Builders of small remotely operated vehicles, bait boats and model submarines need ready-made propulsion that moves a vehicle ahead and astern and turns it on the spot. School workshops, field laboratories and small vehicle shops order from our catalogue. They want one bolt-on unit: a pair of ducted brushless underwater thrusters side by side on a common frame, with nothing to steer or tilt.

The vehicle carries a six-cell lithium pack, a 20 A fuse for each side and two reversible 35 A sensorless controllers with adjustable current limits. These stay in its dry hull. The unit works in fresh and salt water, is rinsed after use and must be serviceable with hand tools. Users bump it against rocks and pool walls.

We are a small marine-equipment firm with general machining, sheet-metal work, bonding and assembly. Regular suppliers cover castings, mouldings, pressings, printing, coatings, motor parts and electronics.

| Need | Target or limit |
|---|---|
| Volume | 500 pairs a year |
| Thrust of the pair at standstill, 24 V | 88 N ahead, 59 N astern |
| Strength of each side | carries the whole pair's thrust, either way |
| Supply | 25.2 V at most, 700 W rated |
| Working depth | 30 m |
| Width × length × depth, without leads | 160 × 160 × 100 mm at most |
| Mass in air, with leads | 1.0 kg at most |
| Sideways knock on a duct | 100 N, blades stay free |
| Leads | 1 m, keyed three-pole plugs with 3.5 mm bullets |
| Fixing to the vehicle | M3 screws, from one side |
| Cost to make | €280 a pair at most |

The designer's answer:

**1. Turn the brief into loads**

Each side normally gives 44 N ahead, but its structure must carry 88 N ahead and 59 N astern. At 30 m the water adds about 0.3 MPa. The 100 N knock matters most for the gap between blade and duct, because a touching blade stops the drive.

**2. Two direct drives of opposite hand**

At rated torque, two propellers of the same hand would leave 2 × 0.5 = 1.0 N m of roll on a small vehicle. One right-handed and one left-handed propeller cancel it when both run alike. A geared motor could be smaller, but its gears would need a sealed, oiled case. I drive each propeller directly from an outer-rotor motor.

**3. Propellers that fit the width**

At the 160 mm limit, two 78 mm ducts would just fit with 4 mm between them. I choose 70 mm ducts on axes 74 mm apart, 144 mm overall. The propeller is 64 mm across in a 67 mm bore.

For 44 N the ideal jet speed is √(44 / (1000 × 0.00322)) = 3.7 m/s, and its power is ½ × 44 × 3.7 = 81 W. The larger ducts would save only about 9 W of that and use up the whole width. A pitch of 49 mm at 5,200 rpm advances 4.2 m/s, somewhat faster than the jet, as it must.

**4. Let the water in**

A sealed motor needs a rotating seal, and at 30 m its 42 mm end would carry about 400 N. The seal would also wear and add cost. I flood the motor instead. The core is powder-insulated, the wound stator is dipped in epoxy, and the lead joints are potted. Six 3 mm vents in the end bell and a 2.5 mm hole into the bearing tube let air out and rinsing water through.

**5. A motor for 0.5 N m**

The stator is 35 mm across with twelve teeth, built from forty 0.35 mm laminations. Fourteen magnets turn round it. At 290 rpm per volt the motor gives 0.033 N m per ampere, so 15.5 A gives 0.51 N m. At 5,200 rpm, 0.5 N m is 272 W, over three times the ideal jet power. Copper loss is 15.5² × 0.18 = 43 W, which the water must carry off through the resin; the winding's temperature at full load has still to be measured.

The steel flux ring has a 1.25 mm wall. With about 0.9 T at the magnets it carries 0.9 × 3.5 × 14 / (1.25 × 17) = 2.1 T, so it is saturated. Some torque is lost, so the 0.033 N m per ampere must be measured, and the ring thickened if it falls short.

**6. Thrust both ways on plain bushes**

Stainless ball bearings would suffer from salt and grit. Two flanged PEEK bushes, lubricated by the water, cost less and sit in one reamed bore.

- Ahead, a shim under the bell presses the upper flange: 88 N / 53 mm² = 1.7 MPa.
- Astern, the shaft's collar presses the lower flange: 59 N / 60 mm² = 1.0 MPa.
- End play is 0.2 mm.

In normal use, 44 N at 5,200 rpm puts 0.83 MPa × 2.13 m/s = 1.8 MPa m/s on the upper flange. Its wear must be settled with the supplier, and flange and shim widened if need be. These bushes must not run dry.

**7. Hold the duct from its own motor**

The tip gap is 1.5 mm. If the front plate located the ducts, its bends would add their error to that gap. Instead a flat-backed stay behind each motor is dowelled to both motor bracket and duct, and no bend lies between them. The lower of its two bracket dowels stands in a slot and only sets the angle.

The front tie plate then follows the ducts. Its 4 mm holes leave 0.5 mm of setting round each M3 screw, and it steadies each duct on the opposite side.

**8. One bracket for both sides**

The cost limit argues against a casting die for the frame at 500 pairs a year, and also against a left and a right bracket. One milled bracket serves both sides, 1,000 a year. Its boss has six motor holes, of which either motor uses four. The price is that both groups of base holes stand 5 mm to the left of their axes.

With 88 N on the axis, the bracket is most stressed beside the window in its 8 mm foot, where two strips are left, together 4.5 mm wide. Even without help from the base they see 88 × 31.5 / (4.5 × 8² / 6) = 58 MPa in bending. Even doubled at the window's corners, that is under half the 240 MPa at which 6061-T6 yields.

Base and tie plate are 3 mm 5052 sheet, and the stays are 1.5 mm. In stainless steel of the same thickness these pieces would grow from about 115 g to 340 g and take the unit with its leads past 1 kg. The vehicle's M3 screws pass through the base into the brackets, so thrust has a short way out.

**9. Leads that hold themselves**

Each motor has three 1.5 mm² wires in polyurethane, to which epoxy bonds over about 10 mm. The twisted lead passes behind the first crossbar, forward through a 36 × 21 mm window and over the end crossbar. This weave takes part of a pull by friction, and the potting has to hold the rest without a clamp, which needs a pull test. Spacers under the vehicle's screws must clear leads and screw heads.

**10. Close the outlet to fingers**

An open outlet would let a pupil's finger in to the turning blades. A guard of 1 mm stainless sheet lies over it, 13 mm behind the blades. The slots between its rings are 4 mm wide, too narrow for a child's fingertip. They leave about 2,460 mm² open, three quarters of the propeller's 3,220 mm², which costs some thrust.

The rings are only 1 mm wide. The largest spans 28 mm between spokes, and 8 × 205 × (1³ / 6) / 28 = 10 N at the middle of that span begins to bend it for good. A hard push or a rock can so widen a slot. So the rings must become thicker or get more spokes, and the guard has still to be tested with a child's test finger, pressed on, and a bent one must be replaced.

Two ears bend down over tie plate and stay, under the heads of the duct's upper screws. With these two screws out the guard lifts off, while the lower screws and the dowel still hold the duct.

**Making**

- Tie plate, base, stays: laser-cut, holes finished; tie plate and stays are bent. This needs no dedicated tools.
- Outlet guards: laser-cut from stainless sheet, deburred and bent.
- Ducts: turned from tube, pads milled.
- Brackets: milled.
- Stator bases, end bells, hubs: turned, then milled or drilled.
- Propellers: cut from bar about their own seat, blades milled.
- Shafts: turned and ground. Collars: turned.
- Flux rings: turned from steel tube, zinc and epoxy coated.
- Laminations: 40,000 a year justify a progressive die.
- Bought: magnets, bushes, shims, wire, resins, plugs, screws, washers and dowels.

All aluminium is anodised, fits and threads included.

**Assembly and service**

1. Bake, insulate and wind the core, and join its leads. Bond it to the stator base, pot and dip it, then press in the bushes.
2. Build the rotor, slide it in and lock the collar.
3. Pin and screw the brackets to the base. Lay on the tie plate, loose, and the washers on its tabs.
4. Screw on the motors, from below.
5. Set each duct with its stay on the bracket's dowels and screw it down. Then screw the tie plate to the ducts, and last its tabs to the brackets, with a key through the ducts. Each duct's two upper screws wait for its guard.
6. Fit the propellers on their drive pins, each with a lock washer and an M4 screw. Set the guards on the outlets and fix them with the ducts' upper screws. Weave the leads and solder on the plugs.

Every screw takes medium thread locker. For service, the outlet guard comes off first. One of its two screws faces the vehicle, which must leave a hole for the key there; otherwise the unit is unbolted before. A key through the bracket then backs off the collar's set screw, and the rotor draws out through the duct with the stator in place. Hand tools suffice: hex keys of 1.5, 2.5 and 3 mm turn every screw.

**Verdict on each target**

- Volume, 500 pairs: the processes suit it, and only the laminations need a die; machine hours are still to be added up.
- Thrust, 88 N and 59 N: to be tested in a tank. Shaft power is ample ahead; the cambered blades work less well astern.
- Each side carries the whole thrust: to be tested. The bracket is lightly stressed by calculation, while the bushes' wear is open; astern, the collar's single set screw must prove its hold.
- Supply: 25.2 V met. 700 W to be tested; at 5,400 rpm, 283 W of shaft power and 43 W of copper loss make 326 W a side before controller and other losses.
- 30 m: to be tested. The motor floods, so no housing has to bear the pressure, but its insulation must pass a wet test.
- Fresh and salt water: not shown. Stainless parts touch the aluminium, so a long salt-water soak with rinsing must prove the anodising.
- Size: met without inlet guards, 144 × 140 × 90 mm over ducts, outlet guards, base and screw heads. The inlet guards belong between motor and duct, within that length.
- Mass: met without inlet guards, 775 g listed for the unit, with 25 g of outlet guards, and about 126 g for six wires, 901 g. The inlet guards may add 99 g, and are still to be weighed.
- Knock of 100 N: to be tested. I estimate that the gap closes by up to 0.55 mm, besides about 0.2 mm of location error and the bushes' play.
- Leads and plugs: met, 1 m long with keyed MT60 plugs and 3.5 mm bullets.
- M3 fixing from one side: met, with spacers.
- €280: not costed, which must be done before release. The common bracket, sheet frame, plain bushes and absence of seals serve it.

The weak spots are the tie plate's slender legs, about 10 mm wide, the thin duct with nothing round it, the outlet guard's 1 mm rings, bushes that a dry run would ruin, and a steel ring that depends on its coating. Legs and duct must be worked out for the 100 N knock, and thickened if they yield.

The open inlet can also hurt someone: a pupil's finger fits in between motor and duct and meets aluminium blades at over 5,000 rpm. This need is missed, and before release each inlet must have a removable guard too. The blades begin only 2 to 4 mm inside the inlet, so a flat grid there could be pressed into them. The guard has to stand off as a cage round the turning hub, clear the stay's flange and let the rotor out. Its shape, gaps and stiffness have to be worked out, and the tank test must be run with the guards on at both ends, as they cost some thrust. The model still lacks the inlet guards.

design.py (build123d, millimetres) builds the pieces and their assembly, and ends with product, the parts list, where each made piece names the folder of its shop programs. Its other words: bodies: what moves as one, the first standing still; joins: how the copies of a body hold; joints: a tree, each at 0 in the pose drawn; cables: drawn only; order: each copy with the way it comes from, and how far; show: about six seconds of the product at work; stands: false if it is held, hung or bolted down; mounted: what a wall, door or bench holds; part_of: the larger machine; yearly: how many are made in a year; spec: the ratings, loads, sizes and flows of such a product; drives: what moves each axis. Part 1 of 2:

FILE: design.py
"""Twin ducted underwater thruster: two flooded brushless outrunners with propellers of opposite hand on one frame."""
from math import atan2, cos, degrees, pi, radians, sin, tan

from build123d import *


# ---- Layout. Heights count from the tie plate's lower edge; the thrust axes run along z.
AXIS_X = 37
AXES = (-AXIS_X, AXIS_X)
LIFT = 80  # the frame stands this far above the ends of the plugs
PAD_REACH = 38.5  # thrust axis to the duct's pads, on which tie plate and stay lie
MOTOR_AT = 56
DUCT_AT = 114

# ---- Threads and fits
M3, M3_PITCH, M3_CLOSE, M3_CLEAR, M3_SPOT = 3, 0.5, 3.2, 3.4, 6
M4, M4_PITCH, M4_CLEAR, M4_SPOT = 4, 0.7, 4.5, 8
M3_THREAD, M3_DRILLED = 5.8, 6.6  # depths of a blind M3 hole
M3_SETTING = 4  # under a washer or a guard's ear: the tie plate follows the ducts where their stays have put them
CAP_HEADS = {M3: (5.5, 3, 2.5), M4: (7, 4, 3)}  # ISO 4762: across, high, key
WASHER = (3.2, 7, 0.5)  # ISO 7089 M3: bore, outside, thick
LOCK_WASHER, LOCK_SPLIT = (4.1, 7, 1.2), 0.25  # DIN 7980 M4
PIN_PRESS, PIN_SLIP = 0.01, 0.03  # a dowel's holes are reamed so much under and over
SLIP = 0.04  # comes off a pilot, and off the tube that the stator's core is bonded on
LEAD_IN = 0.5
BREAK = 0.3

# ---- Sheet pieces. Outlines are corners (x, height, radius).
SHEET, BEND_R = 3, 3
BEND_AT = 55  # the tabs start to bend back here
TAB_UNDER = BEND_AT - BEND_R - SHEET
TAB_SCREW_X, TAB_SCREW_Y = 5, 24  # from the thrust axis
TAB_HALF, TAB_END_Y, TAB_CORNER = 9, 19.5, 2
TAB_OUTER, TAB_FLARE = 41.5, (5, 8.5)  # the tie plate's tabs step outboard between these distances from the bend
RELIEF, RELIEF_PAST = 2.5, 1.5  # slot between tab and strip
STRIP_LEFT, STRIP_RIGHT = -24, 20
FRAME_TOP, FOOT_X = 137, 44
TIE_SIDE = [(FOOT_X, BEND_AT, 1.5), (FOOT_X, 67, 7), (28, 85, 19.5), (61.5, 112, 32), (55, FRAME_TOP, 4)]
WINDOW_X, WINDOW_R = 18, 6
BAR_TOP, BAR_HOLE_PITCH, BAR_HOLE_D, BAR_HOLES_AT = 41.5, 10.5, 3.2, (7, 38)
BAR_HOLE_BEHIND = 3.6  # the base's holes are wider, so that a screw passes both plates
BRIDGE = 3
TIE_OPENING = [(WINDOW_X, BAR_TOP, 5), (18.5, 62.5, 6), (26.5, 67, 5), (26.5, 106, 5), (18.5, 110, 4), (18.5, FRAME_TOP - BRIDGE, 6)]
CABLE_WINDOW_AT, CABLE_WINDOW_H = 24, 21
DUCT_SCREWS_AT = (120, 132)
TIE_TAPPED = [(34, 65), (AXIS_X, 108)]  # M3, for the vehicle's own fittings
WING_DROP = 1
TAB_GAP, TAB_OVER = 0.5, 0.3  # beside and under a tab, where it passes the base
HORN_TOP, TONGUE_TOP = BEND_AT + 0.5, 58  # the wing rises on either side of the tab
WING_EDGE = [(52.5, -WING_DROP, 6), (57, 13, 50), (57, 38, 40), (54, 49.5, 6), (45, 52.5, 3), (43.5, HORN_TOP, 0.5)]
GROUP_X = -5  # one bracket serves both sides, so both hole groups stand to the left of their axes
GROUP_HALF, GROUP_DIP = 9, 5.5
WING_SCREWS_AT, WING_SPARES_AT, WING_DOWEL_AT, WING_END_HOLE_AT = 45.5, 25, 23.5, 2
DOWEL_D, DOWEL_L, DOWEL_PROUD, DOWEL_HOLE = 3, 8, 2, 3.1

# ---- Stay: a channel, dowelled to the bracket and to the duct by its flat back, so that no bend lies between duct and motor axis
STAY_T, STAY_BEND_R, STAY_HALF, STAY_FLANGE, STAY_CORNER = 1.5, 1.5, 7.5, 10, 2  # half the flat back; the straight part of a flange
STAY_FROM, STAY_FLANGE_TOPS = 29, (89, 113)  # the outboard flange ends under the lobe, the inboard one under the duct
STAY_SCREWS_AT, STAY_DOWELS_AT, STAY_DOWEL_L = (39, 47.5), (33, 53), 6
STAY_SLOT_L, STAY_SLOT_W = 3.8, 3.05  # the lower dowel stands in a slot, where it only clocks the stay about the upper one
DUCT_DOWEL_AT = sum(DUCT_SCREWS_AT) / 2
STAY_REACH = 25.5  # its lobe stands outboard of the axis, behind the hub
STAY_SIDE = [(STAY_HALF, 92.5, 3), (STAY_REACH, 97.5, 5), (STAY_REACH, 118.5, 8), (STAY_HALF, 123.5, 8), (STAY_HALF, FRAME_TOP, 4)]

# ---- Duct
DUCT_D, DUCT_WALL, DUCT_L = 70, 1.5, 24
DUCT_BORE = DUCT_D - 2 * DUCT_WALL
PAD_W, PAD_BLEND = 7, 6

# ---- Outlet guard: rings between slots too narrow for a child's fingertip. Its ears lie under the heads of the duct's upper screws
GUARD_T, GUARD_BEND_R, GUARD_EAR_HALF, GUARD_EAR_PAST, GUARD_CORNER = 1, 1, 4, 4, 2  # half an ear's width; how far it runs past its screw
GUARD_SLOTS_AT, GUARD_SLOT_W = (29, 24, 19, 14, 9), 4  # inner radius of each slot, from the rim inward
GUARD_SPOKES, GUARD_SPOKE_W = 6, 1.5

# ---- Motor bracket, with its origin on the axis in the motor's face
BOSS_D, BOSS_H, SHELF_T = 32, MOTOR_AT - TAB_UNDER, 4.5
BOSS_ROOM, BOSS_T = 28, 3.5  # the boss is a cup, open below, round the collar and the motor screws' heads
FOOT_Y, FOOT_T, FOOT_END_AT, FOOT_FILLET = SHEET - PAD_REACH, 8, 15.5, 3
FOOT_LEFT, SHELF_BLEND = -17.5, 8
FOOT_WINDOW, FOOT_WINDOW_AT, FOOT_WINDOW_R = (22, 9), 31.8, 3.5
ARM_HALF, LIP_T = 4.5, 6  # an arm runs back to a lip, which is the stay's seat
LIP_THREAD, LIP_DRILLED, DOWEL_DRILL = 7.2, 8, 2.8  # depths of the holes in lip and arm, and the drill's diameter for the dowels
KEY_HOLE = 5  # a key reaches the collar's set screw from either side, so the rotor comes out with the stator in place
MOTOR_PCD, MOTOR_SCREW_ANGLES = 21, (60, 120, 240, 300)  # from the lead's way out
LEAD_TURN = 30  # each lead leaves inboard, turned so far toward the plate
MOTOR_TURNS = (-LEAD_TURN, 180 + LEAD_TURN)

# ---- Motor. Heights count from its rear face.
MOTOR_D, BASE_H, BASE_CHAMFER, SEAM = 42, 10.5, 1.5, 0.5
RING_AT, RING_L = BASE_H + SEAM, 17
RING_TOP = RING_AT + RING_L
BELL_RIM, BELL_TOP, BELL_TOP_D = 29.5, 34.5, 28
SPIGOT_D, SPIGOT_H = 14, 2
FLOOR, CUP_D = 8, 37
FACE_THREAD, FACE_DRILLED = 5.4, 6.2  # the motor screws' holes end short of the winding
POCKET_R, POCKET_W, POCKET_DEPTH, POCKET_FROM = 16, 5, 6.5, 48  # lightens the rear face, from this angle on either side of the lead
TUBE_D, TUBE_FLAT, TUBE_TOP, SHOULDER_D = 15, 5.8, 28, 17.5
FLOOD_D, FLOOD_AT = 2.5, 5  # opposite the lead: floods, drains and rinses the tube between the bushes
CHANNEL_W, CHANNEL_FROM, CHANNEL_FLOOR, CHANNEL_R = 15, 6, 2.5, 3.5
BUSH_BORE, BUSH_D, BUSH_L, BUSH_FLANGE, BUSH_T, BUSH_PRESS = 5, 7, 5, 11, 1, 0.03  # flanged plain bush, sold oversize for an H7 seat
BUSH_OPEN = 0.06  # its bore is sold so much wider, and closes to E10 as it is pressed in
SHIM_BORE, SHIM_D, SHIM_T, END_PLAY = 5.06, 10, 0.5, 0.2  # DIN 988, bonded under the bell
STATOR_D, TEETH, TOOTH_W, YOKE_D = 35, 12, 3, 19.4
SLOT_TOP, SLOT_NECK, SLOT_MOUTH, SLOT_R = 15.8, 16.5, 2, 0.5
LAMINATION_T, LAMINATIONS, STACK_AT = 0.35, 40, 12
STACK_H = LAMINATION_T * LAMINATIONS
STACK_TOP = STACK_AT + STACK_H
COAT, END_TURN, COIL_FROM, COIL_TO, COIL_GAP = 0.15, 2.4, 10.2, 15.5, 0.3
DIP, DIP_D, POOL_H = 0.3, 32.6, 1.5  # resin over the coils, and its pool between coils and tube
LINKS_AT, LINKS_H, LINKS_D = 8.4, 1.6, (23, 29)  # the cross-overs and the star point
JOINT_D, JOINT_FROM, JOINT_TO, TAIL_D = 2.2, 7.5, 10.5, 1.4  # solder joints to the lead
POLES, MAGNET_W, MAGNET_T, MAGNET_PLAY, BOND = 14, 7, 1.5, 0.1, 0.04
RING_BORE, RING_COAT = 39.5, 0.03  # zinc and epoxy on the ring
MAGNET_OUT = RING_BORE / 2 - RING_COAT - BOND
SKIRT_D = 2 * MAGNET_OUT
BELL_BORE, RIB_H, CEILING, CEILING_SLOPE = 36.4, 3, TUBE_TOP + BUSH_T + SHIM_T, 1.6
VENTS, VENT_D, VENT_R = 6, 3, 12  # they open under the hub's rim
GALLERY_R, GALLERY_W, GALLERY_H = 13.5, 5, 1.8  # a groove in the ceiling leads air and water to the vents
PILOT_D, PILOT_H = 10, 2
SHAFT_D, SHAFT_PRESS, SHAFT_SLIP, SHAFT_END = BUSH_BORE, 0.02, 0.03, -11
SHAFT_HEAD_D, SHAFT_HEAD_H, CENTRE_DEPTH = 7.5, 1.5, 1.6
GROOVE_W, GROOVE_D, GROOVE_RAMP = 2.8, 4.3, 0.6  # its flanks slope, so that it slides through the bushes
COLLAR_D, COLLAR_L, SET_SCREW_L = BUSH_FLANGE, 7, 3
COLLAR_AT = -SPIGOT_H - BUSH_T - END_PLAY - COLLAR_L
GROOVE_AT = COLLAR_AT + COLLAR_L / 2

# ---- Hub and propeller
HUB_D, HUB_STRAIGHT, HUB_TOP_D = 25, 8, 16
HUB_L = DUCT_AT - MOTOR_AT - BELL_TOP
HUB_RECESS, HUB_SCREW_R, HUB_SCREW_SEAT, HUB_SCOOP_AT = 4, 8, 5.5, 12.5
HUB_RELIEF = (2, 0.8)  # the foot's rim is turned back over the bell's vents: across, high
STUB_D, STUB_H, STUB_THREAD, STUB_DRILLED, SEAT_DRILL, SEAT_SPARE = 7, 5, 9, 10.5, 6.8, 1.2
PIN_D, PIN_L, PIN_R, PIN_PROUD, PIN_HOLE = 2.5, 8, 5.7, 3.5, 2.7
PIN_DRILL, PIN_DRILLED = 2.3, 5.2
TIP_GAP = 1.5
PROP_D = DUCT_BORE - 2 * TIP_GAP
BLADES, PROP_PITCH, BLADE_AT, BLADE_TURN = 4, 49, 7, 70
# Sections of a blade: distance from the axis, leading and trailing edge from the blade's middle line, thickness along the axis
BLADE = [(6, -3.2, 3.2, 5), (10.5, -5.6, 5.6, 3.3), (15, -8, 8, 2.5), (19.5, -10.4, 10.4, 2.1), (24, -12.3, 12.7, 1.8), (28.5, -11.7, 13.6, 1.5), (33.5, -5, 9, 1.2)]
# The foil: share of the chord, share of the thickness. A round nose, and the greater part of the thickness on the suction side
FOIL, SUCTION_SHARE, TRAILING_T = [(0.02, 0.28), (0.08, 0.56), (0.2, 0.86), (0.4, 1), (0.6, 0.9), (0.8, 0.55), (1, 0)], 0.75, 0.3
PROP_BOSS_STRAIGHT, PROP_BOSS_L, PROP_TAIL_D, PROP_SCREW_SEAT = 12, 15, 12, 9.5  # a locked screw clamps the boss, and two pins key it in both directions

# ---- Leads: three phase wires a motor, 1.5 mm2 tinned copper in polyether PUR, to which the potting bonds
WIRE_D, WIRE_PITCH, WIRE_AT, TWIST_R = 3.3, 4.3, 5.5, 2.3
LAYS, LOOSE = (62, 84), 0.6  # length of one twist; how much the twist opens once it is through the window
PLUGS_X, PLUG_Y = (-8, 14), -47
# Each lead is 1 m long; the free run between the frame and the plug is drawn short
LEAD_WAYS = ([(-10.5, -16, 57), (-7.5, -20.5, 47), (-7, -24.5, 36), (-6, -40.5, 23), (-7.5, PLUG_Y, 9), (-6.3, PLUG_Y, -12), (-7.5, PLUG_Y, -34)],
             [(12.5, -14.5, 59), (5.5, -19.5, 47), (2, -27, 36), (3, -40.5, 23), (6.5, -49, 9), (11.2, PLUG_Y, -12), (13.4, PLUG_Y, -34)])
PLUG_L, PLUG_PIN_R, PLUG_LOBE, PLUG_NOSE, PLUG_WALL, PLUG_CUP, PLUG_CUP_D, BULLET_D = 22, 3.9, 3.8, 8, 1.2, 5, 3.6, 3.5  # MT60

UP = (Align.CENTER, Align.CENTER, Align.MIN)
DOWN = (Align.CENTER, Align.CENTER, Align.MAX)


def polar(radius, angle):
    return radius * cos(radians(angle)), radius * sin(radians(angle))


def mirrored(corners):
    return [(-x, y, r) for x, y, r in reversed(corners)]


def outline(corners):
    """A sketch through corners (x, y, radius)."""
    with BuildSketch() as sketch:
        Polygon(*[corner[:2] for corner in corners], align=None)
        for x, y, radius in corners:
            if radius:
                fillet(sketch.vertices().sort_by_distance((x, y, 0))[0], radius)
    return sketch.sketch


def section(corners):
    """Half the section of a round piece, through corners (radius, z) or (radius, z, chamfer)."""
    with BuildSketch(Plane.XZ) as sketch:
        Polygon(*[corner[:2] for corner in corners], align=None)
        for r, z, size in (corner for corner in corners if len(corner) == 3):
            chamfer(sketch.vertices().sort_by_distance((r, z, 0))[0], size)
    return sketch.sketch


def ogive_radius(length, drop):
    """The arc that leaves a cylinder without a kink and falls by drop over length."""
    return (length ** 2 + drop ** 2) / (2 * drop)


def wing_group(x, height):
    return [(x + GROUP_X - GROUP_HALF, height), (x + GROUP_X, height - GROUP_DIP), (x + GROUP_X + GROUP_HALF, height)]


def motor_holes(turn):
    return [polar(MOTOR_PCD / 2, turn + angle) for angle in MOTOR_SCREW_ANGLES]


BAR_HOLES = [(k * BAR_HOLE_PITCH, height) for height in BAR_HOLES_AT for k in (-1, 0, 1)]
TIE_TAPPED_HOLES = [(side * x, height) for x, height in TIE_TAPPED for side in (-1, 1)]
TAB_SCREWS = [(x, -TAB_SCREW_Y) for x in (-TAB_SCREW_X, TAB_SCREW_X)]
BOSS_HOLES = [polar(MOTOR_PCD / 2, MOTOR_TURNS[0] + 60 * k) for k in range(6)]  # either motor takes four of them
VENT_HOLES = [polar(VENT_R, k * 360 / VENTS) for k in range(VENTS)]
TAB_L, TAB_HOLE_AT = PAD_REACH - BEND_R - TAB_END_Y, PAD_REACH - BEND_R - TAB_SCREW_Y  # from the end of the bend
TIE_TABS = [(-TAB_OUTER, STRIP_LEFT - RELIEF), (STRIP_RIGHT + RELIEF, TAB_OUTER)]
STAY_SLOT_AT, *STAY_DOWEL_HOLES = [(0, height) for height in (*STAY_DOWELS_AT, DUCT_DOWEL_AT)]
HUB_SCREWS = [(0, -HUB_SCREW_R), (0, HUB_SCREW_R)]
DRIVE_PINS = [(-PIN_R, 0), (PIN_R, 0)]


# ---------------------------------------------------------------- Frame
def tab_sketch(x0, x1, axis):
    """The flat end of a tab that is x0 to x1 wide at its bend; y runs from the end of the bend."""
    near, far = TAB_FLARE
    with BuildSketch() as sketch:
        add(outline([(x0, 0, 0), (x1, 0, 0), (x1, near, 0), (axis + TAB_HALF, far, 0), (axis + TAB_HALF, TAB_L, TAB_CORNER),
                     (axis - TAB_HALF, TAB_L, TAB_CORNER), (axis - TAB_HALF, far, 0), (x0, near, 0)]))
        with Locations((axis - TAB_SCREW_X, TAB_HOLE_AT), (axis + TAB_SCREW_X, TAB_HOLE_AT)):
            Circle(M3_SETTING / 2, mode=Mode.SUBTRACT)
    return sketch.sketch


def bent_tab(x0, x1, axis):
    """A tab with its bend, folded toward -z from a sheet that lies on z = 0."""
    with BuildPart() as tab:
        with BuildSketch(Plane.XZ.offset(-BEND_AT)):
            with Locations(((x0 + x1) / 2, SHEET / 2)):
                Rectangle(x1 - x0, SHEET)
        revolve(axis=Axis((0, BEND_AT, -BEND_R), (1, 0, 0)), revolution_arc=90)
        with BuildSketch(Plane((0, TAB_UNDER, -BEND_R), x_dir=(1, 0, 0), z_dir=(0, 1, 0))):
            add(tab_sketch(x0, x1, axis))
        extrude(amount=SHEET)
    return tab.part


def tie_plate_sketch():
    with BuildSketch() as sketch:
        add(outline([(STRIP_RIGHT, 0, 0), (STRIP_RIGHT, BEND_AT, 0), *TIE_SIDE, *mirrored(TIE_SIDE), (STRIP_LEFT, BEND_AT, 0), (STRIP_LEFT, 0, 0)]))
        with Locations((STRIP_LEFT - RELIEF / 2, BEND_AT), (STRIP_RIGHT + RELIEF / 2, BEND_AT)):
            SlotOverall(2 * RELIEF_PAST, RELIEF, rotation=90, mode=Mode.SUBTRACT)
        add(outline(TIE_OPENING + mirrored(TIE_OPENING)), mode=Mode.SUBTRACT)
        with Locations((0, CABLE_WINDOW_AT)):
            RectangleRounded(2 * WINDOW_X, CABLE_WINDOW_H, WINDOW_R, mode=Mode.SUBTRACT)
        with Locations(*BAR_HOLES):
            Circle(BAR_HOLE_D / 2, mode=Mode.SUBTRACT)
        with Locations(*[(x, height) for x in AXES for height in DUCT_SCREWS_AT]):
            Circle(M3_SETTING / 2, mode=Mode.SUBTRACT)
    return sketch.sketch


def make_tie_plate():
    """Carries both ducts. Its tail lies on the base, and a tab at each foot bends back onto a motor bracket."""
    with BuildPart() as plate:
        extrude(tie_plate_sketch(), SHEET)
        for (x0, x1), axis in zip(TIE_TABS, AXES):
            add(bent_tab(x0, x1, axis))
        with Locations(*TIE_TAPPED_HOLES):
            Hole(M3 / 2)
    return plate.part


def wing_corners(strip):
    """One wing, from the strip's edge round to the crossbar, with the notch that the tie plate's tab passes through."""
    outer, inner, floor = TAB_OUTER + TAB_GAP, strip + RELIEF - TAB_GAP, TAB_UNDER - TAB_OVER
    return [(strip, 0, 0), (strip, -WING_DROP, 0.5), *WING_EDGE, (outer, HORN_TOP, 0.5), (outer, floor, 0), (inner, floor, 0), (inner, TONGUE_TOP, 1),
            (WINDOW_X + LEAD_IN, TONGUE_TOP, 1), TIE_OPENING[0]]


def base_sketch():
    with BuildSketch() as sketch:
        add(outline(wing_corners(STRIP_RIGHT) + mirrored(wing_corners(-STRIP_LEFT))))
        with Locations((0, CABLE_WINDOW_AT)):
            RectangleRounded(2 * WINDOW_X, CABLE_WINDOW_H, WINDOW_R, mode=Mode.SUBTRACT)
        with Locations(*BAR_HOLES):
            Circle(BAR_HOLE_BEHIND / 2, mode=Mode.SUBTRACT)
        for x in AXES:
            with Locations(*wing_group(x, WING_SCREWS_AT)):
                Circle(M3_CLOSE / 2, mode=Mode.SUBTRACT)  # they clock the bracket about its dowel
            with Locations(*wing_group(x, WING_SPARES_AT), (x + GROUP_X, WING_END_HOLE_AT)):
                Circle(M3_CLEAR / 2, mode=Mode.SUBTRACT)
    return sketch.sketch


def make_base():
    """Two wings and two crossbars. The open holes take the vehicle's M3 screws."""
    with BuildPart() as base:
        extrude(base_sketch(), SHEET)
        with Locations(*[(x + GROUP_X, WING_DOWEL_AT) for x in AXES]):
            Hole(DOWEL_HOLE / 2)
    return base.part


def stay_sketch(side):
    """The flat back with its lobe. side: 1 if the lobe stands toward +x."""
    corners = [(-STAY_HALF, STAY_FROM, 0), (STAY_HALF, STAY_FROM, 0), *STAY_SIDE, *mirrored(STAY_SIDE[-1:])]
    with BuildSketch() as sketch:
        add(outline([(side * x, y, r) for x, y, r in corners]))
        with Locations(*[(0, height) for height in DUCT_SCREWS_AT]):
            Circle(M3_CLOSE / 2, mode=Mode.SUBTRACT)
        with Locations(*[(0, height) for height in STAY_SCREWS_AT]):
            Circle(M3_CLEAR / 2, mode=Mode.SUBTRACT)
    return sketch.sketch


def flange_sketch(top):
    """The straight part of a stay's flange; x runs from the end of the bend."""
    return outline([(0, STAY_FROM, 0), (STAY_FLANGE, STAY_FROM, STAY_CORNER), (STAY_FLANGE, top, STAY_CORNER), (0, top, 0)])


def stay_flange(top):
    """A flange with its bend, folded toward -z from the back's +x edge."""
    with BuildPart() as flange:
        with BuildSketch(Plane.YZ.offset(STAY_HALF)):
            with Locations((STAY_FROM, 0)):
                Rectangle(top - STAY_FROM, STAY_T, align=Align.MIN)
        revolve(axis=Axis((STAY_HALF, 0, -STAY_BEND_R), (0, 1, 0)), revolution_arc=90)
        with BuildSketch(Plane((STAY_HALF + STAY_BEND_R, 0, -STAY_BEND_R), x_dir=(0, 0, -1), z_dir=(1, 0, 0))):
            add(flange_sketch(top))
        extrude(amount=STAY_T)
    return flange.part


def make_left_stay():
    """Holds the duct on its motor's axis. The lobe stands out behind the hub."""
    outboard, inboard = stay_flange(STAY_FLANGE_TOPS[0]), mirror(stay_flange(STAY_FLANGE_TOPS[1]), Plane.YZ)
    with BuildPart() as stay:
        extrude(stay_sketch(1), STAY_T)
        add([outboard, inboard])
        with Locations(*STAY_DOWEL_HOLES):
            Hole((DOWEL_D + PIN_SLIP) / 2)
        with BuildSketch():
            with Locations(STAY_SLOT_AT):
                SlotOverall(STAY_SLOT_L, STAY_SLOT_W, rotation=90)
        extrude(amount=STAY_T, mode=Mode.SUBTRACT)
    return stay.part


def make_right_stay():
    left = make_left_stay()
    with BuildPart() as stay:
        add(left)
        mirror(about=Plane.YZ, mode=Mode.REPLACE)
    return stay.part


def duct_sketch():
    with BuildSketch() as sketch:
        Circle(DUCT_D / 2)
        corner = PAD_W / 2 + PAD_REACH  # the pads' flanks lie at 45 degrees
        with BuildSketch(mode=Mode.ADD):
            RegularPolygon(corner, 4)
            Rectangle(DUCT_D / 2, 2 * PAD_REACH, mode=Mode.INTERSECT)
        fillet(sketch.vertices().filter_by(lambda v: PAD_W / 2 + 1 < abs(v.X) < DUCT_D / 4), PAD_BLEND)
    return sketch.sketch


def make_duct():
    """A thin band with a flat pad on either side, which gives the screws their seat and thread."""
    with BuildPart() as duct:
        extrude(duct_sketch(), DUCT_L)
        Hole(DUCT_BORE / 2)
        chamfer(duct.edges().filter_by(GeomType.CIRCLE).filter_by(lambda e: abs(e.radius - DUCT_BORE / 2) < 0.01), LEAD_IN)
        with Locations(Plane.XZ):
            with Locations(*[(0, height - DUCT_AT) for height in DUCT_SCREWS_AT]):
                Hole(M3 / 2)
        with Locations(Location((0, PAD_REACH, DUCT_DOWEL_AT - DUCT_AT), (-90, 0, 0))):
            CounterSinkHole((DOWEL_D - PIN_PRESS) / 2, DOWEL_D / 2 + BREAK, DUCT_L / 2, counter_sink_angle=90)
    return duct.part


def guard_sketch():
    """The flat part: rings on spokes, with a neck toward either ear."""
    with BuildSketch() as slots:
        for r in GUARD_SLOTS_AT:
            Circle(r + GUARD_SLOT_W)
            Circle(r, mode=Mode.SUBTRACT)
        with PolarLocations(GUARD_SLOTS_AT[-1] - 1, GUARD_SPOKES, 90):
            Rectangle(DUCT_D / 2, GUARD_SPOKE_W, align=(Align.MIN, Align.CENTER), mode=Mode.SUBTRACT)
    with BuildSketch() as sketch:
        Circle(DUCT_D / 2)
        with Locations((0, GUARD_BEND_R - PAD_REACH - SHEET)):
            Rectangle(2 * GUARD_EAR_HALF, 2 * PAD_REACH + SHEET + STAY_T - 2 * GUARD_BEND_R, align=(Align.CENTER, Align.MIN))
        add(slots.sketch, mode=Mode.SUBTRACT)
    return sketch.sketch


def guard_ear(face):
    """An ear with its bend, folded toward -z from the guard's -y edge. Its inside lies on y = -face."""
    bend, screw = face - GUARD_BEND_R, DUCT_SCREWS_AT[1] - DUCT_AT - DUCT_L
    with BuildPart() as ear:
        with BuildSketch(Plane.XZ.offset(bend)):
            with Locations((0, GUARD_T / 2)):
                Rectangle(2 * GUARD_EAR_HALF, GUARD_T)
        revolve(axis=Axis((0, -bend, -GUARD_BEND_R), (1, 0, 0)), revolution_arc=90)
        with BuildSketch(Plane.XZ.offset(face)):
            add(outline([(-GUARD_EAR_HALF, screw - GUARD_EAR_PAST, GUARD_CORNER), (GUARD_EAR_HALF, screw - GUARD_EAR_PAST, GUARD_CORNER),
                         (GUARD_EAR_HALF, -GUARD_BEND_R, 0), (-GUARD_EAR_HALF, -GUARD_BEND_R, 0)]))
            with Locations((0, screw)):
                Circle(M3_CLEAR / 2, mode=Mode.SUBTRACT)
        extrude(amount=GUARD_T)
    return ear.part


def make_outlet_guard():
    """Lies on the duct's end. One ear reaches over the tie plate, the other over the stay."""
    front, back = guard_ear(PAD_REACH + SHEET), mirror(guard_ear(PAD_REACH + STAY_T), Plane.XZ)
    with BuildPart() as guard:
        extrude(guard_sketch(), GUARD_T)
        add([front, back])
    return guard.part


def bracket_sketch():
    """Foot and shelf in front of the boss, the arm behind it."""
    with BuildSketch() as sketch:
        add(outline([(FOOT_LEFT, FOOT_Y, 1), (TAB_HALF, FOOT_Y, 1), (TAB_HALF, 0, 0), (-ARM_HALF, 0, 0), (FOOT_LEFT, FOOT_Y + FOOT_T + 2 * FOOT_FILLET, FOOT_FILLET)]))
        add(outline([(-ARM_HALF, 0, 0), (ARM_HALF, 0, 0), (ARM_HALF, PAD_REACH, LEAD_IN), (-ARM_HALF, PAD_REACH, LEAD_IN)]))
        Circle(BOSS_D / 2)
        fillet(sketch.vertices().filter_by(lambda v: abs(Vector(v).length - BOSS_D / 2) < 0.01 and abs(v.Y) > 1), SHELF_BLEND)
    return sketch.sketch


def make_motor_bracket():
    """A bridge from the wing to the stay, with the motor on the boss between them"""
    under, end, lip_end, lip = -BOSS_H - SHELF_T, FOOT_END_AT - MOTOR_AT, STAY_FROM - MOTOR_AT, PAD_REACH - LIP_T
    with BuildPart() as bracket:
        extrude(bracket_sketch(), end, dir=(0, 0, 1))
        with BuildSketch():
            Rectangle(2 * PAD_REACH, PAD_REACH, align=(Align.CENTER, Align.MAX))
            Circle(BOSS_D / 2, mode=Mode.SUBTRACT)
        extrude(amount=-BOSS_H, mode=Mode.SUBTRACT)  # the shelf for the tie plate's tab
        with BuildSketch(Plane.YZ):
            add(outline([(FOOT_Y + FOOT_T, end - 1, 0), (PAD_REACH + 1, end - 1, 0), (PAD_REACH + 1, lip_end, 0), (lip, lip_end, 0), (lip, under, FOOT_FILLET),
                         (FOOT_Y + FOOT_T, under, FOOT_FILLET)]))
        extrude(amount=BOSS_D, both=True, mode=Mode.SUBTRACT)
        with Locations((0, 0, -BOSS_T)):
            Cylinder(BOSS_ROOM / 2, BOSS_H + SHELF_T, align=DOWN, mode=Mode.SUBTRACT)
        with Locations(Plane.YZ):
            with Locations((0, GROOVE_AT)):
                Hole(KEY_HOLE / 2)
        CounterSinkHole(SPIGOT_D / 2, SPIGOT_D / 2 + BREAK, BOSS_T, counter_sink_angle=90)
        with Locations(*BOSS_HOLES):
            Hole(M3_CLEAR / 2, BOSS_T)
        with Locations(*TAB_SCREWS):
            Hole(M3 / 2, BOSS_H + SHELF_T)
        with Locations(Plane.XZ.offset(-FOOT_Y)):
            with Locations(*wing_group(0, WING_SCREWS_AT - MOTOR_AT), *wing_group(0, WING_SPARES_AT - MOTOR_AT)):
                CounterBoreHole((M3 - M3_PITCH) / 2, M3 / 2, M3_THREAD, M3_DRILLED)
            with Locations((GROUP_X, WING_DOWEL_AT - MOTOR_AT)):
                CounterSinkHole((DOWEL_D - PIN_PRESS) / 2, DOWEL_D / 2 + BREAK, FOOT_T, counter_sink_angle=90)
        with BuildSketch(Plane.XZ.offset(-FOOT_Y)):
            with Locations(((FOOT_LEFT + TAB_HALF) / 2, FOOT_WINDOW_AT - MOTOR_AT)):
                RectangleRounded(*FOOT_WINDOW, FOOT_WINDOW_R)
        extrude(amount=-FOOT_T, mode=Mode.SUBTRACT)
        with Locations(*[Location((0, PAD_REACH, height - MOTOR_AT), (-90, 0, 0)) for height in STAY_SCREWS_AT]):
            CounterBoreHole((M3 - M3_PITCH) / 2, M3 / 2, LIP_THREAD, LIP_DRILLED)
        with Locations(*[Location((0, PAD_REACH, height - MOTOR_AT), (-90, 0, 0)) for height in STAY_DOWELS_AT]):
            CounterSinkHole((DOWEL_D - PIN_PRESS) / 2, DOWEL_D / 2 + BREAK, LIP_THREAD, counter_sink_angle=90)
            Hole(DOWEL_DRILL / 2, LIP_DRILLED)
    return bracket.part


# ---------------------------------------------------------------- Stator
def channel_sketch():
    with BuildSketch() as sketch:
        with Locations((CHANNEL_FROM, 0)):
            RectangleRounded(MOTOR_D / 2, CHANNEL_W, CHANNEL_R, align=(Align.MIN, Align.CENTER))
    return sketch.sketch


def make_stator_base():
    """Rear of the motor, with the bearing tube and a channel for the lead. One reamed bore holds both bushes in line."""
    seat, tube = BUSH_D / 2, (TUBE_D - SLIP) / 2
    with BuildPart() as base:
        revolve(section([(seat, -SPIGOT_H, BREAK), ((SPIGOT_D - SLIP) / 2, -SPIGOT_H, BREAK), ((SPIGOT_D - SLIP) / 2, 0), (MOTOR_D / 2, 0, BASE_CHAMFER),
                         (MOTOR_D / 2, BASE_H, BREAK), (CUP_D / 2, BASE_H), (CUP_D / 2, FLOOR), (SHOULDER_D / 2, FLOOR), (SHOULDER_D / 2, STACK_AT),
                         (tube, STACK_AT), (tube, TUBE_TOP, BREAK), (seat, TUBE_TOP, BREAK)]))
        with Locations((TUBE_FLAT, 0, STACK_AT)):
            Box(TUBE_D, TUBE_D, TUBE_TOP, align=(Align.MIN, Align.CENTER, Align.MIN), mode=Mode.SUBTRACT)  # the flat that keys the core
        with BuildSketch(Plane.XY.offset(CHANNEL_FLOOR)):
            add(channel_sketch())
        extrude(amount=STACK_AT, mode=Mode.SUBTRACT)
        with BuildSketch():
            with BuildLine(mode=Mode.PRIVATE):
                middle = CenterArc((0, 0), POCKET_R, POCKET_FROM, 360 - 2 * POCKET_FROM)
            SlotArc(middle, POCKET_W)
        extrude(amount=POCKET_DEPTH, mode=Mode.SUBTRACT)
        with Locations(*[Location((x, y, 0), (180, 0, 0)) for x, y in motor_holes(0)]):
            CounterBoreHole((M3 - M3_PITCH) / 2, M3 / 2, FACE_THREAD, FACE_DRILLED)
        with Locations(Location((-MOTOR_D / 2, 0, FLOOD_AT), (0, -90, 0))):
            Hole(FLOOD_D / 2, MOTOR_D / 2)
    return base.part


def slot_corners():
    """One slot between two parallel-sided teeth, along +x and open past the rim."""
    half = radians(180 / TEETH)
    flank = lambda x: x * tan(half) - TOOTH_W / 2 / cos(half)
    side = [(YOKE_D / 2, flank(YOKE_D / 2), SLOT_R), (SLOT_TOP, flank(SLOT_TOP), SLOT_R), (SLOT_NECK, SLOT_MOUTH / 2, SLOT_R / 2), (STATOR_D / 2 + 1, SLOT_MOUTH / 2, SLOT_R / 2)]
    return [(x, -y, r) for x, y, r in side] + side[::-1]


def lamination_sketch():
    slot = outline(slot_corners())
    with BuildSketch() as sketch:
        Circle(TUBE_D / 2)
        with Locations((TUBE_FLAT + SLIP, 0)):
            Rectangle(TUBE_D, TUBE_D, align=(Align.MIN, Align.CENTER), mode=Mode.SUBTRACT)
    bore = sketch.sketch
    with BuildSketch() as sketch:
        Circle(STATOR_D / 2)
        add(bore, mode=Mode.SUBTRACT)
        with PolarLocations(0, TEETH, 180 / TEETH):
            add(slot, mode=Mode.SUBTRACT)
    return sketch.sketch


def make_lamination():
    """The blanks stack up under the die, in line, and their bonding varnish is baked under pressure: a core is handled as one part."""
    with BuildPart() as lamination:
        extrude(lamination_sketch(), LAMINATION_T)
    return lamination.part


def core_body(coat=0):
    """The outside of the core with its bore filled; coat: insulation in the slots and on both ends."""
    teeth = Face(lamination_sketch().faces()[0].outer_wire())
    with BuildPart() as core:
        with BuildSketch(Plane.XY.offset(STACK_AT - coat)):
            add(teeth)
            if coat:
                offset(amount=coat)
                Circle(STATOR_D / 2, mode=Mode.INTERSECT)
                Circle(SHOULDER_D / 2, mode=Mode.SUBTRACT)
        extrude(amount=STACK_H + 2 * coat)
    return core.part


def make_slot_insulation():
    """Epoxy powder, baked onto the loose core before it is wound. Bore, seat and tooth tips are left bare."""
    coated, steel = core_body(COAT), core_body()
    with BuildPart() as insulation:
        add(coated)
        add(steel, mode=Mode.SUBTRACT)
    return insulation.part


WIRES_Y = (-WIRE_PITCH, 0, WIRE_PITCH)


def make_winding():
    """Twelve coils of twelve turns, three strands of 0.45 enamelled wire, joined in star on the loose core.
    The three joints to the lead are dipped in epoxy, and lie 1 mm clear of the channel's walls and 2 mm apart."""
    middle = STACK_AT + STACK_H / 2
    with BuildPart() as coil:
        for r in (COIL_FROM, COIL_TO):
            with BuildSketch(Plane((r, 0, middle), x_dir=(0, 1, 0), z_dir=(1, 0, 0))):
                RectangleRounded(2 * r * tan(pi / TEETH) - COIL_GAP, STACK_H + 2 * (COAT + END_TURN), END_TURN)
        loft(ruled=True)
        with Locations((0, 0, middle)):
            Box(STATOR_D, TOOTH_W + 2 * COAT, STACK_H + 2 * COAT, mode=Mode.SUBTRACT)
    one = coil.part
    with BuildPart() as winding:
        with BuildSketch(Plane.XY.offset(LINKS_AT)):
            Circle(LINKS_D[1] / 2)
            Circle(LINKS_D[0] / 2, mode=Mode.SUBTRACT)
        extrude(amount=LINKS_H)
        with PolarLocations(0, TEETH):
            add(one)
        with Locations(*[(JOINT_FROM + TAIL_D * 0.7, y, WIRE_AT) for y in WIRES_Y]):
            Cylinder(TAIL_D / 2, LINKS_AT + COAT - WIRE_AT, align=UP)
        with Locations(*[(JOINT_FROM, y, LINKS_AT) for y in WIRES_Y]):
            Box(LINKS_D[0] / 2 + TAIL_D - JOINT_FROM, JOINT_D, TAIL_D / 2, align=(Align.MIN, Align.CENTER, Align.MIN))
        with BuildSketch(Plane.YZ.offset(JOINT_FROM)):
            with Locations(*[(y, WIRE_AT) for y in WIRES_Y]):
                Circle(JOINT_D / 2)
        extrude(amount=JOINT_TO - JOINT_FROM)
    return winding.part


def make_stator_coating():
    """Epoxy dip, degassed under vacuum with the bore plugged. It needs no mould: it soaks the coils, follows the teeth and leaves the slots' mouths open.
    It runs down onto the potting and closes in a pool round the tube, so that no steel is left wet."""
    top, pool = STACK_TOP + COAT + END_TURN + DIP, STACK_TOP + POOL_H
    inside = [make_stator_base(), core_body(), core_body(COAT), make_winding()]
    with BuildPart() as coating:
        with BuildSketch(Plane.XY.offset(STACK_AT - 2 * COAT)):
            Circle(STATOR_D / 2 + COAT)
            Circle(YOKE_D / 2, mode=Mode.SUBTRACT)
            with PolarLocations(DIP_D / 2 - DIP, TEETH, 180 / TEETH):
                Rectangle(SLOT_MOUTH, SLOT_MOUTH - 4 * COAT, align=(Align.MIN, Align.CENTER), mode=Mode.SUBTRACT)
        extrude(amount=STACK_H + 4 * COAT)
        revolve(section([(BUSH_FLANGE / 2, BASE_H), (DIP_D / 2, BASE_H), (DIP_D / 2, top, 2 * DIP), (COIL_FROM - DIP, top), (SHOULDER_D / 2, pool), (BUSH_FLANGE / 2, pool)]))
        for part in inside:
            add(part, mode=Mode.SUBTRACT)
    return coating.part


def make_cable_potting():
    """Epoxy, poured level with the rim into cup and channel while a comb shuts the mouth and spaces the wires.
    It bonds to 10 mm of each wire's roughened and primed PUR, with 1 mm of resin all round, and so seals and anchors the lead."""
    copper = make_winding()
    with BuildPart() as potting:
        with BuildSketch(Plane.XY.offset(CHANNEL_FLOOR)):
            add(channel_sketch())
        extrude(amount=BASE_H)
        revolve(section([(0, 0), (MOTOR_D / 2, 0), (MOTOR_D / 2, BASE_H, BREAK), (0, BASE_H)]), mode=Mode.INTERSECT)
        revolve(section([(SHOULDER_D / 2, FLOOR), (CUP_D / 2, FLOOR), (CUP_D / 2, BASE_H), (SHOULDER_D / 2, BASE_H)]))
        add(copper, mode=Mode.SUBTRACT)
        with BuildSketch(Plane.YZ.offset(JOINT_TO)):
            with Locations(*[(y, WIRE_AT) for y in WIRES_Y]):
                Circle(WIRE_D / 2)
        extrude(amount=MOTOR_D, mode=Mode.SUBTRACT)
    return potting.part


# ---------------------------------------------------------------- Rotor
def make_end_bell():
    """Joins shaft, flux ring and hub. The ribs on its skirt space the magnets, and its vents let air out and water through."""
    skirt, ribs_end, half = SKIRT_D / 2, STACK_TOP - RIB_H, (MAGNET_W + MAGNET_PLAY) / 2
    with BuildPart() as mouth:  # the lead-in of one magnet's slot
        with BuildSketch(Plane.YZ):
            with Locations((0, ribs_end)):
                Trapezoid(2 * (half + BREAK), 2 * BREAK, 45, align=(Align.CENTER, Align.MIN))
        extrude(amount=MAGNET_W / 2, both=True)
    lead_in = mouth.part
    with BuildPart() as bell:
        revolve(section([(SHAFT_D / 2, CEILING), (BELL_BORE / 2, CEILING, CEILING_SLOPE), (BELL_BORE / 2, ribs_end), (skirt, ribs_end, BREAK), (skirt, RING_TOP),
                         (MOTOR_D / 2, RING_TOP, BREAK), (MOTOR_D / 2, BELL_RIM), (BELL_TOP_D / 2, BELL_TOP), ((PILOT_D - SLIP) / 2, BELL_TOP),
                         ((PILOT_D - SLIP) / 2, BELL_TOP + PILOT_H, BREAK), (SHAFT_D / 2, BELL_TOP + PILOT_H, BREAK)]))
        with Locations((0, 0, STACK_TOP)):
            with PolarLocations(MAGNET_OUT, POLES):
                Box(MAGNET_W, MAGNET_W + MAGNET_PLAY, RIB_H, align=DOWN, mode=Mode.SUBTRACT)
        with PolarLocations(MAGNET_OUT, POLES):
            add(lead_in, mode=Mode.SUBTRACT)
        with BuildSketch(Plane.XY.offset(CEILING)):
            Circle(GALLERY_R + GALLERY_W / 2)
            Circle(GALLERY_R - GALLERY_W / 2, mode=Mode.SUBTRACT)
        extrude(amount=GALLERY_H, mode=Mode.SUBTRACT)
        with Locations(*[(x, y, BELL_TOP) for x, y in VENT_HOLES]):
            Hole(VENT_D / 2)
        with Locations(*[(x, y, BELL_TOP) for x, y in HUB_SCREWS]):
            Hole(M3 / 2)
    return bell.part


def make_flux_ring():
    with BuildPart() as ring:
        revolve(section([(RING_BORE / 2, 0, BREAK), (MOTOR_D / 2, 0, BREAK), (MOTOR_D / 2, RING_L, BREAK), (RING_BORE / 2, RING_L, BREAK)]))
    return ring.part


def make_magnet():
    with BuildPart() as magnet:
        with BuildSketch():
            Circle(MAGNET_OUT)
            Circle(MAGNET_OUT - MAGNET_T, mode=Mode.SUBTRACT)
            Rectangle(MOTOR_D, MAGNET_W, align=(Align.MIN, Align.CENTER), mode=Mode.INTERSECT)
        extrude(amount=STACK_H)
    return magnet.part


def make_shaft():
    """Pressed into the bell up to its head; the collar's set screw stands in the groove."""
    journal, seat, head = (SHAFT_D - SHAFT_SLIP) / 2, (SHAFT_D + SHAFT_PRESS) / 2, BELL_TOP + PILOT_H
    low, high = GROOVE_AT - GROOVE_W / 2, GROOVE_AT + GROOVE_W / 2
    with BuildPart() as shaft:
        revolve(section([(0, SHAFT_END + CENTRE_DEPTH), (CENTRE_DEPTH * tan(radians(30)), SHAFT_END), (journal, SHAFT_END, LEAD_IN), (journal, low - GROOVE_RAMP), (GROOVE_D / 2, low),
                         (GROOVE_D / 2, high), (journal, high + GROOVE_RAMP), (journal, CEILING - SHIM_T), (seat, CEILING), (seat, head),
                         (SHAFT_HEAD_D / 2, head), (SHAFT_HEAD_D / 2, head + SHAFT_HEAD_H), (0, head + SHAFT_HEAD_H)]))
    return shaft.part


def make_collar():
    """Takes the thrust astern, with its own face on the lower bush's flange."""
    with BuildPart() as collar:
        revolve(section([(SHAFT_D / 2, 0, BREAK), (COLLAR_D / 2, 0, BREAK), (COLLAR_D / 2, COLLAR_L, BREAK), (SHAFT_D / 2, COLLAR_L, BREAK)]))
        with Locations(Plane.YZ):
            with Locations((0, COLLAR_L / 2)):
                Cylinder(M3 / 2, COLLAR_D, align=UP, mode=Mode.SUBTRACT)
    return collar.part


def make_hub():
    """Bolts to the bell on its pilot, fairs the motor into the propeller and drives it by two pins."""
    stub = (STUB_D - SLIP) / 2
    with BuildPart() as hub:
        with BuildSketch(Plane.XZ):
            with BuildLine():
                Polyline((HUB_TOP_D / 2, HUB_L), (stub, HUB_L), (stub, HUB_L + STUB_H - LEAD_IN), (stub - LEAD_IN, HUB_L + STUB_H), (0, HUB_L + STUB_H), (0, HUB_RECESS),
                         (PILOT_D / 2, HUB_RECESS), (PILOT_D / 2, LEAD_IN), (PILOT_D / 2 + LEAD_IN, 0), (HUB_D / 2 - HUB_RELIEF[0], 0), (HUB_D / 2, HUB_RELIEF[1]), (HUB_D / 2, HUB_STRAIGHT))
                TangentArc((HUB_D / 2, HUB_STRAIGHT), (HUB_TOP_D / 2, HUB_L), tangent=(0, 1))
            make_face()
        revolve()
        with Locations((0, 0, HUB_L + STUB_H)):
            CounterBoreHole((M4 - M4_PITCH) / 2, M4 / 2, STUB_THREAD, STUB_DRILLED)
        with Locations(*[(x, y, HUB_L) for x, y in HUB_SCREWS]):
            CounterBoreHole(M3_CLEAR / 2, M3_SPOT / 2, HUB_L - HUB_SCREW_SEAT)
        with BuildSketch(Plane.XY.offset(HUB_SCOOP_AT)):  # the counterbores open outward before their wall gets thin
            with Locations(*[(x, 2 * y) for x, y in HUB_SCREWS]):
                SlotCenterToCenter(2 * HUB_SCREW_R, M3_SPOT, rotation=90)
        extrude(amount=HUB_L, mode=Mode.SUBTRACT)
        with Locations(*[(x, y, HUB_L) for x, y in DRIVE_PINS]):
            CounterBoreHole(PIN_DRILL / 2, (PIN_D - PIN_PRESS) / 2, PIN_L - PIN_PROUD, PIN_DRILLED)
            CounterSinkHole(PIN_DRILL / 2, PIN_D / 2 + BREAK, PIN_DRILLED, counter_sink_angle=90)
    return hub.part


def blade_height(angle):
    """The blade's leading and trailing edge lie on a true right-handed screw."""
    return BLADE_AT + PROP_PITCH * angle / 360


def foil_sketch(distance, leading, trailing, thick):
    """A cambered section, from the trailing edge along the pressure side, round the nose and back along the suction side."""
    nose, tail = [Vector(y, blade_height(degrees(atan2(y, distance)))) for y in (leading, trailing)]

    def side(share, way):
        return [nose + (tail - nose) * along + Vector(0, way * (share * full * (thick - TRAILING_T) + TRAILING_T / 2 * min(1, 3 * along + full))) for along, full in FOIL]

    points = [*side(1 - SUCTION_SHARE, 1)[::-1], nose, *side(SUCTION_SHARE, -1)]
    with BuildSketch() as sketch:
        with BuildLine():
            add(Edge.make_spline(points, parameters=list(range(len(points)))))
            Line(points[-1], points[0])
        make_face()
    return sketch.sketch


def blade():
    with BuildPart() as part:
        for distance, *sizes in BLADE:
            with BuildSketch(Plane.YZ.offset(distance)):
                add(foil_sketch(distance, *sizes))
        loft()
        Cylinder(PROP_D / 2, PROP_BOSS_L, align=UP, mode=Mode.INTERSECT)
    return part.part


def make_propeller_cw():
    """Right-handed: going ahead it turns clockwise, seen from astern. Cut from bar about its own seat, so it runs true and in balance."""
    one = blade()
    with BuildPart() as propeller:
        with BuildSketch(Plane.XZ):
            with BuildLine():
                Polyline((PROP_TAIL_D / 2, PROP_BOSS_L), (0, PROP_BOSS_L), (0, 0), (HUB_TOP_D / 2, 0), (HUB_TOP_D / 2, PROP_BOSS_STRAIGHT))
                TangentArc((HUB_TOP_D / 2, PROP_BOSS_STRAIGHT), (PROP_TAIL_D / 2, PROP_BOSS_L), tangent=(0, 1))
            make_face()
        revolve()
        with PolarLocations(0, BLADES, BLADE_TURN):
            add(one)
        with Locations((0, 0, PROP_BOSS_L)):
            CounterBoreHole(M4_CLEAR / 2, M4_SPOT / 2, PROP_BOSS_L - PROP_SCREW_SEAT)
        revolve(section([(0, 0), (STUB_D / 2 + BREAK, 0), (STUB_D / 2, BREAK), (STUB_D / 2, STUB_H + LEAD_IN),
                         (SEAT_DRILL / 2, STUB_H + LEAD_IN), (SEAT_DRILL / 2, STUB_H + SEAT_SPARE), (0, STUB_H + SEAT_SPARE)]), mode=Mode.SUBTRACT)
        with Locations(*DRIVE_PINS):
            Cylinder(PIN_HOLE / 2, PIN_PROUD + LEAD_IN, align=UP, mode=Mode.SUBTRACT)
    return propeller.part


def make_propeller_ccw():
    with BuildPart() as propeller:
        add(make_propeller_cw())
        mirror(about=Plane.YZ, mode=Mode.REPLACE)
    return propeller.part


# ---------------------------------------------------------------- Bought parts
def make_cap_screw(size, length):
    across, high, key = CAP_HEADS[size]
    with BuildPart() as screw:
        revolve(section([(0, -length), (size / 2, -length, 0.12 * size), (size / 2, 0), (across / 2, 0), (across / 2, high, 0.1 * size), (0, high)]))
        with BuildSketch(Plane.XY.offset(high)):
            RegularPolygon(key / 2, 6, major_radius=False)
        extrude(amount=-0.55 * high, mode=Mode.SUBTRACT)
    return screw.part


def make_set_screw():
    with BuildPart() as screw:
        revolve(section([(0, -SET_SCREW_L), (M3 / 2, -SET_SCREW_L, 0.12 * M3), (M3 / 2, 0), (0, 0)]))
        with BuildSketch():
            RegularPolygon(M3 / 4, 6, major_radius=False)
        extrude(amount=-0.4 * SET_SCREW_L, mode=Mode.SUBTRACT)
    return screw.part


def make_ring(bore, outside, high):
    with BuildPart() as ring:
        Cylinder(outside / 2, high, align=UP)
        Hole(bore / 2)
    return ring.part


def make_lock_washer():
    _, outside, thick = LOCK_WASHER
    with BuildPart() as washer:
        add(make_ring(*LOCK_WASHER))
        with Locations(Location((outside / 2, 0, thick / 2), (30, 0, 0))):
            Box(outside / 2, LOCK_SPLIT, 4 * thick, mode=Mode.SUBTRACT)
    return washer.part


def make_bush():
    """The flange's underside lies on z = 0, the body below it."""
    bore, body, end = (BUSH_BORE + BUSH_OPEN) / 2, (BUSH_D + BUSH_PRESS) / 2, BUSH_T - BUSH_L
    with BuildPart() as bush:
        revolve(section([(bore, end), (body, end, BREAK), (body, 0), (BUSH_FLANGE / 2, 0), (BUSH_FLANGE / 2, BUSH_T), (bore, BUSH_T, BREAK)]))
    return bush.part


def make_dowel(diameter, length):
    with BuildPart() as dowel:
        revolve(section([(0, 0), (diameter / 2, 0, diameter / 10), (diameter / 2, length, diameter / 10), (0, length)]))
    return dowel.part


PLUG_ANGLES = (210, 90, 330)
PLUG_PINS = [polar(PLUG_PIN_R, angle) for angle in PLUG_ANGLES]


def make_plug():
    """Three 3.5 bullets in a three-cornered shell, keyed by one flat corner; the wires go into solder cups from above."""
    with BuildPart() as plug:
        with BuildSketch():
            Polygon(*PLUG_PINS, align=None)
            offset(amount=PLUG_LOBE)
            with Locations((0, PLUG_PIN_R + PLUG_LOBE - LEAD_IN)):
                Rectangle(PLUG_L, PLUG_L, align=(Align.CENTER, Align.MIN), mode=Mode.SUBTRACT)
        extrude(amount=PLUG_L)
        with BuildSketch():
            Polygon(*PLUG_PINS, align=None)
            offset(amount=PLUG_LOBE - PLUG_WALL)
            with Locations(*PLUG_PINS):
                Circle(BULLET_D / 2, mode=Mode.SUBTRACT)
        extrude(amount=PLUG_NOSE, mode=Mode.SUBTRACT)
        with Locations(*[(x, y, PLUG_L) for x, y in PLUG_PINS]):
            Cylinder(PLUG_CUP_D / 2, PLUG_CUP, align=DOWN, mode=Mode.SUBTRACT)
    return plug.part


# ---------------------------------------------------------------- Places
MOTOR_Z = LIFT + MOTOR_AT
STATORS = [Location((x, 0, MOTOR_Z), (0, 0, turn)) for x, turn in zip(AXES, MOTOR_TURNS)]

ON_AXIS = [Pos(x, 0, MOTOR_Z) for x in AXES]
FRONT, BACK, FLIP = Rot(90, 0, 0), Rot(0, 0, 180) * Rot(90, 0, 0), Rot(180, 0, 0)
PROP_AT = BELL_TOP + HUB_L


def lead_line(side):
    """The middle of one lead from the motor's rim to the plug: a place and a direction about every millimetre."""
    start, mouth = [(STATORS[side] * Pos(r, 0, WIRE_AT)).position for r in (JOINT_TO, MOTOR_D / 2)]
    knots = [mouth, *[Vector(x, y, LIFT + h) for x, y, h in LEAD_WAYS[side]], Vector(PLUGS_X[side], PLUG_Y, PLUG_L)]
    chords = [(b - a).normalized() for a, b in zip(knots, knots[1:])]
    ways = [(mouth - start).normalized(), *[(a + b).normalized() for a, b in zip(chords, chords[1:])], Vector(0, 0, -1)]
    line = []
    for a, b, way_a, way_b in zip(knots, knots[1:], ways, ways[1:]):
        span = (b - a).length
        piece = Edge.make_bezier(a, a + way_a * span / 3, b - way_b * span / 3, b)
        line += [(piece @ (k / round(span)), piece % (k / round(span))) for k in range(round(span))]
    return line + [(knots[-1], ways[-1])]


def phase_wire(side, wire):
    """One wire of a lead: flat in a row through the potting, twisted along the lead, spread into the plug."""
    ease = lambda t: (1 - cos(pi * min(max(t, 0), 1))) / 2
    line = lead_line(side)
    steps, out, down = len(line) - 1, line[0][1], line[-1][1]
    across, frames = Vector(0, 0, 1).cross(out), []
    for centre, along in line:
        across = (across - along * across.dot(along)).normalized()
        frames.append((centre, across, along.cross(across)))
    twist = 120 * (1, -1)[side] * round(3 * steps / LAYS[side]) + Vector(0, 1, 0).get_signed_angle(frames[-1][2], -down)
    rates, points = [ease(k / steps / 0.25) * ease((1 - k / steps) / 0.12) for k in range(steps)], []
    for k, (centre, across, normal) in enumerate(frames):
        t, turn = k / steps, radians(twist * sum(rates[:k]) / sum(rates))
        radius = TWIST_R + LOOSE * ease((t - 0.35) / 0.2) + (PLUG_PIN_R - TWIST_R - LOOSE) * ease((t - 0.86) / 0.14)
        u, v, _ = Vector(WIRES_Y[wire], 0) * (1 - ease(t / 0.16)) + Vector(*polar(radius, PLUG_ANGLES[wire])) * ease(t / 0.16)
        points.append(centre + across * (u * cos(turn) - v * sin(turn)) + normal * (u * sin(turn) + v * cos(turn)))
    path = [(points[0] - out * (MOTOR_D / 2 - JOINT_TO), out), (points[0], out),
            *[(points[k], (points[k + 1] - points[k - 1]).normalized()) for k in range(6, steps - 3, 6)], (points[-1], down), (points[-1] + down * PLUG_CUP, down)]
    return [["frame", [round(v, 2) for v in point], [round(v, 3) for v in direction]] for point, direction in path]


if __name__ == "__main__":
    duct, guard, bracket, stator_base, lamination = make_duct(), make_outlet_guard(), make_motor_bracket(), make_stator_base(), make_lamination()
    insulation, winding, coating, potting = make_slot_insulation(), make_winding(), make_stator_coating(), make_cable_potting()
    bell, flux_ring, magnet, shaft, collar, hub = make_end_bell(), make_flux_ring(), make_magnet(), make_shaft(), make_collar(), make_hub()
    bush, shim, lock_washer = make_bush(), make_ring(SHIM_BORE, SHIM_D, SHIM_T), make_lock_washer()
    m3x6, m3x8, m3x10, m4x12 = make_cap_screw(M3, 6), make_cap_screw(M3, 8), make_cap_screw(M3, 10), make_cap_screw(M4, 12)
    washer, set_screw, plug = make_ring(*WASHER), make_set_screw(), make_plug()
    dowel, stay_dowel, pin = make_dowel(DOWEL_D, DOWEL_L), make_dowel(DOWEL_D, STAY_DOWEL_L), make_dowel(PIN_D, PIN_L)
    duct_screws = [Pos(x, -PAD_REACH - SHEET, LIFT + h) * FRONT for x in AXES for h in DUCT_SCREWS_AT]
    tab_screws = [axis * Pos(x, y, SHEET - BOSS_H) for axis in ON_AXIS for x, y in TAB_SCREWS]
    assembly = Compound(children=[
        Pos(0, -PAD_REACH, LIFT) * FRONT * make_tie_plate(),  # Tie plate-1
        Pos(0, FOOT_Y, LIFT) * FRONT * make_base(),  # Base-1
        Pos(AXES[0], PAD_REACH, LIFT) * BACK * make_left_stay(),  # Left stay-1
        Pos(AXES[1], PAD_REACH, LIFT) * BACK * make_right_stay(),  # Right stay-1
        *[Pos(x, PAD_REACH + STAY_T - STAY_DOWEL_L, LIFT + h) * BACK * stay_dowel for x in AXES for h in (*STAY_DOWELS_AT, DUCT_DOWEL_AT)],  # Stay dowel
        *[Pos(x, PAD_REACH + STAY_T + (GUARD_T if h == DUCT_SCREWS_AT[1] else 0), LIFT + h) * BACK * m3x6 for x in AXES for h in (*STAY_SCREWS_AT, *DUCT_SCREWS_AT)],  # Stay screw
        *[Pos(x, 0, LIFT + DUCT_AT) * duct for x in AXES],  # Duct
        *[Pos(x, 0, LIFT + DUCT_AT + DUCT_L) * guard for x in AXES],  # Outlet guard
        *[place * washer for place in duct_screws[::2]],  # Duct washer
        *[place * Pos(0, 0, under) * m3x8 for place, under in zip(duct_screws, 2 * (WASHER[2], GUARD_T))],  # Duct screw
        *[axis * bracket for axis in ON_AXIS],  # Motor bracket
        *[Pos(x + GROUP_X, FOOT_Y - DOWEL_PROUD + DOWEL_L, LIFT + WING_DOWEL_AT) * FRONT * dowel for x in AXES],  # Bracket dowel
        *[Pos(x, -PAD_REACH, LIFT + h) * FRONT * m3x8 for axis in AXES for x, h in wing_group(axis, WING_SCREWS_AT)],  # Base screw
        *[place * washer for place in tab_screws],  # Tab washer
        *[place * Pos(0, 0, WASHER[2]) * m3x8 for place in tab_screws],  # Tab screw
        *[place * Pos(x, y, -BOSS_T) * FLIP * m3x8 for place in STATORS for x, y in motor_holes(0)],  # Motor screw
        *[place * stator_base for place in STATORS],  # Stator base
        *[place * Pos(0, 0, STACK_AT + k * LAMINATION_T) * lamination for place in STATORS for k in range(LAMINATIONS)],  # Lamination
        *[place * insulation for place in STATORS],  # Slot insulation
        *[place * winding for place in STATORS],  # Winding
        *[place * coating for place in STATORS],  # Stator coating
        *[place * potting for place in STATORS],  # Cable potting
        *[axis * end * bush for axis in ON_AXIS for end in (Pos(0, 0, -SPIGOT_H) * FLIP, Pos(0, 0, TUBE_TOP))],  # Bush
        *[axis * shaft for axis in ON_AXIS],  # Shaft
        *[axis * bell for axis in ON_AXIS],  # End bell
        *[axis * Pos(0, 0, RING_AT) * flux_ring for axis in ON_AXIS],  # Flux ring
        *[axis * Pos(0, 0, STACK_AT) * Rot(0, 0, k * 360 / POLES) * magnet for axis in ON_AXIS for k in range(POLES)],  # Magnet
        *[axis * Pos(0, 0, CEILING - SHIM_T) * shim for axis in ON_AXIS],  # Thrust shim
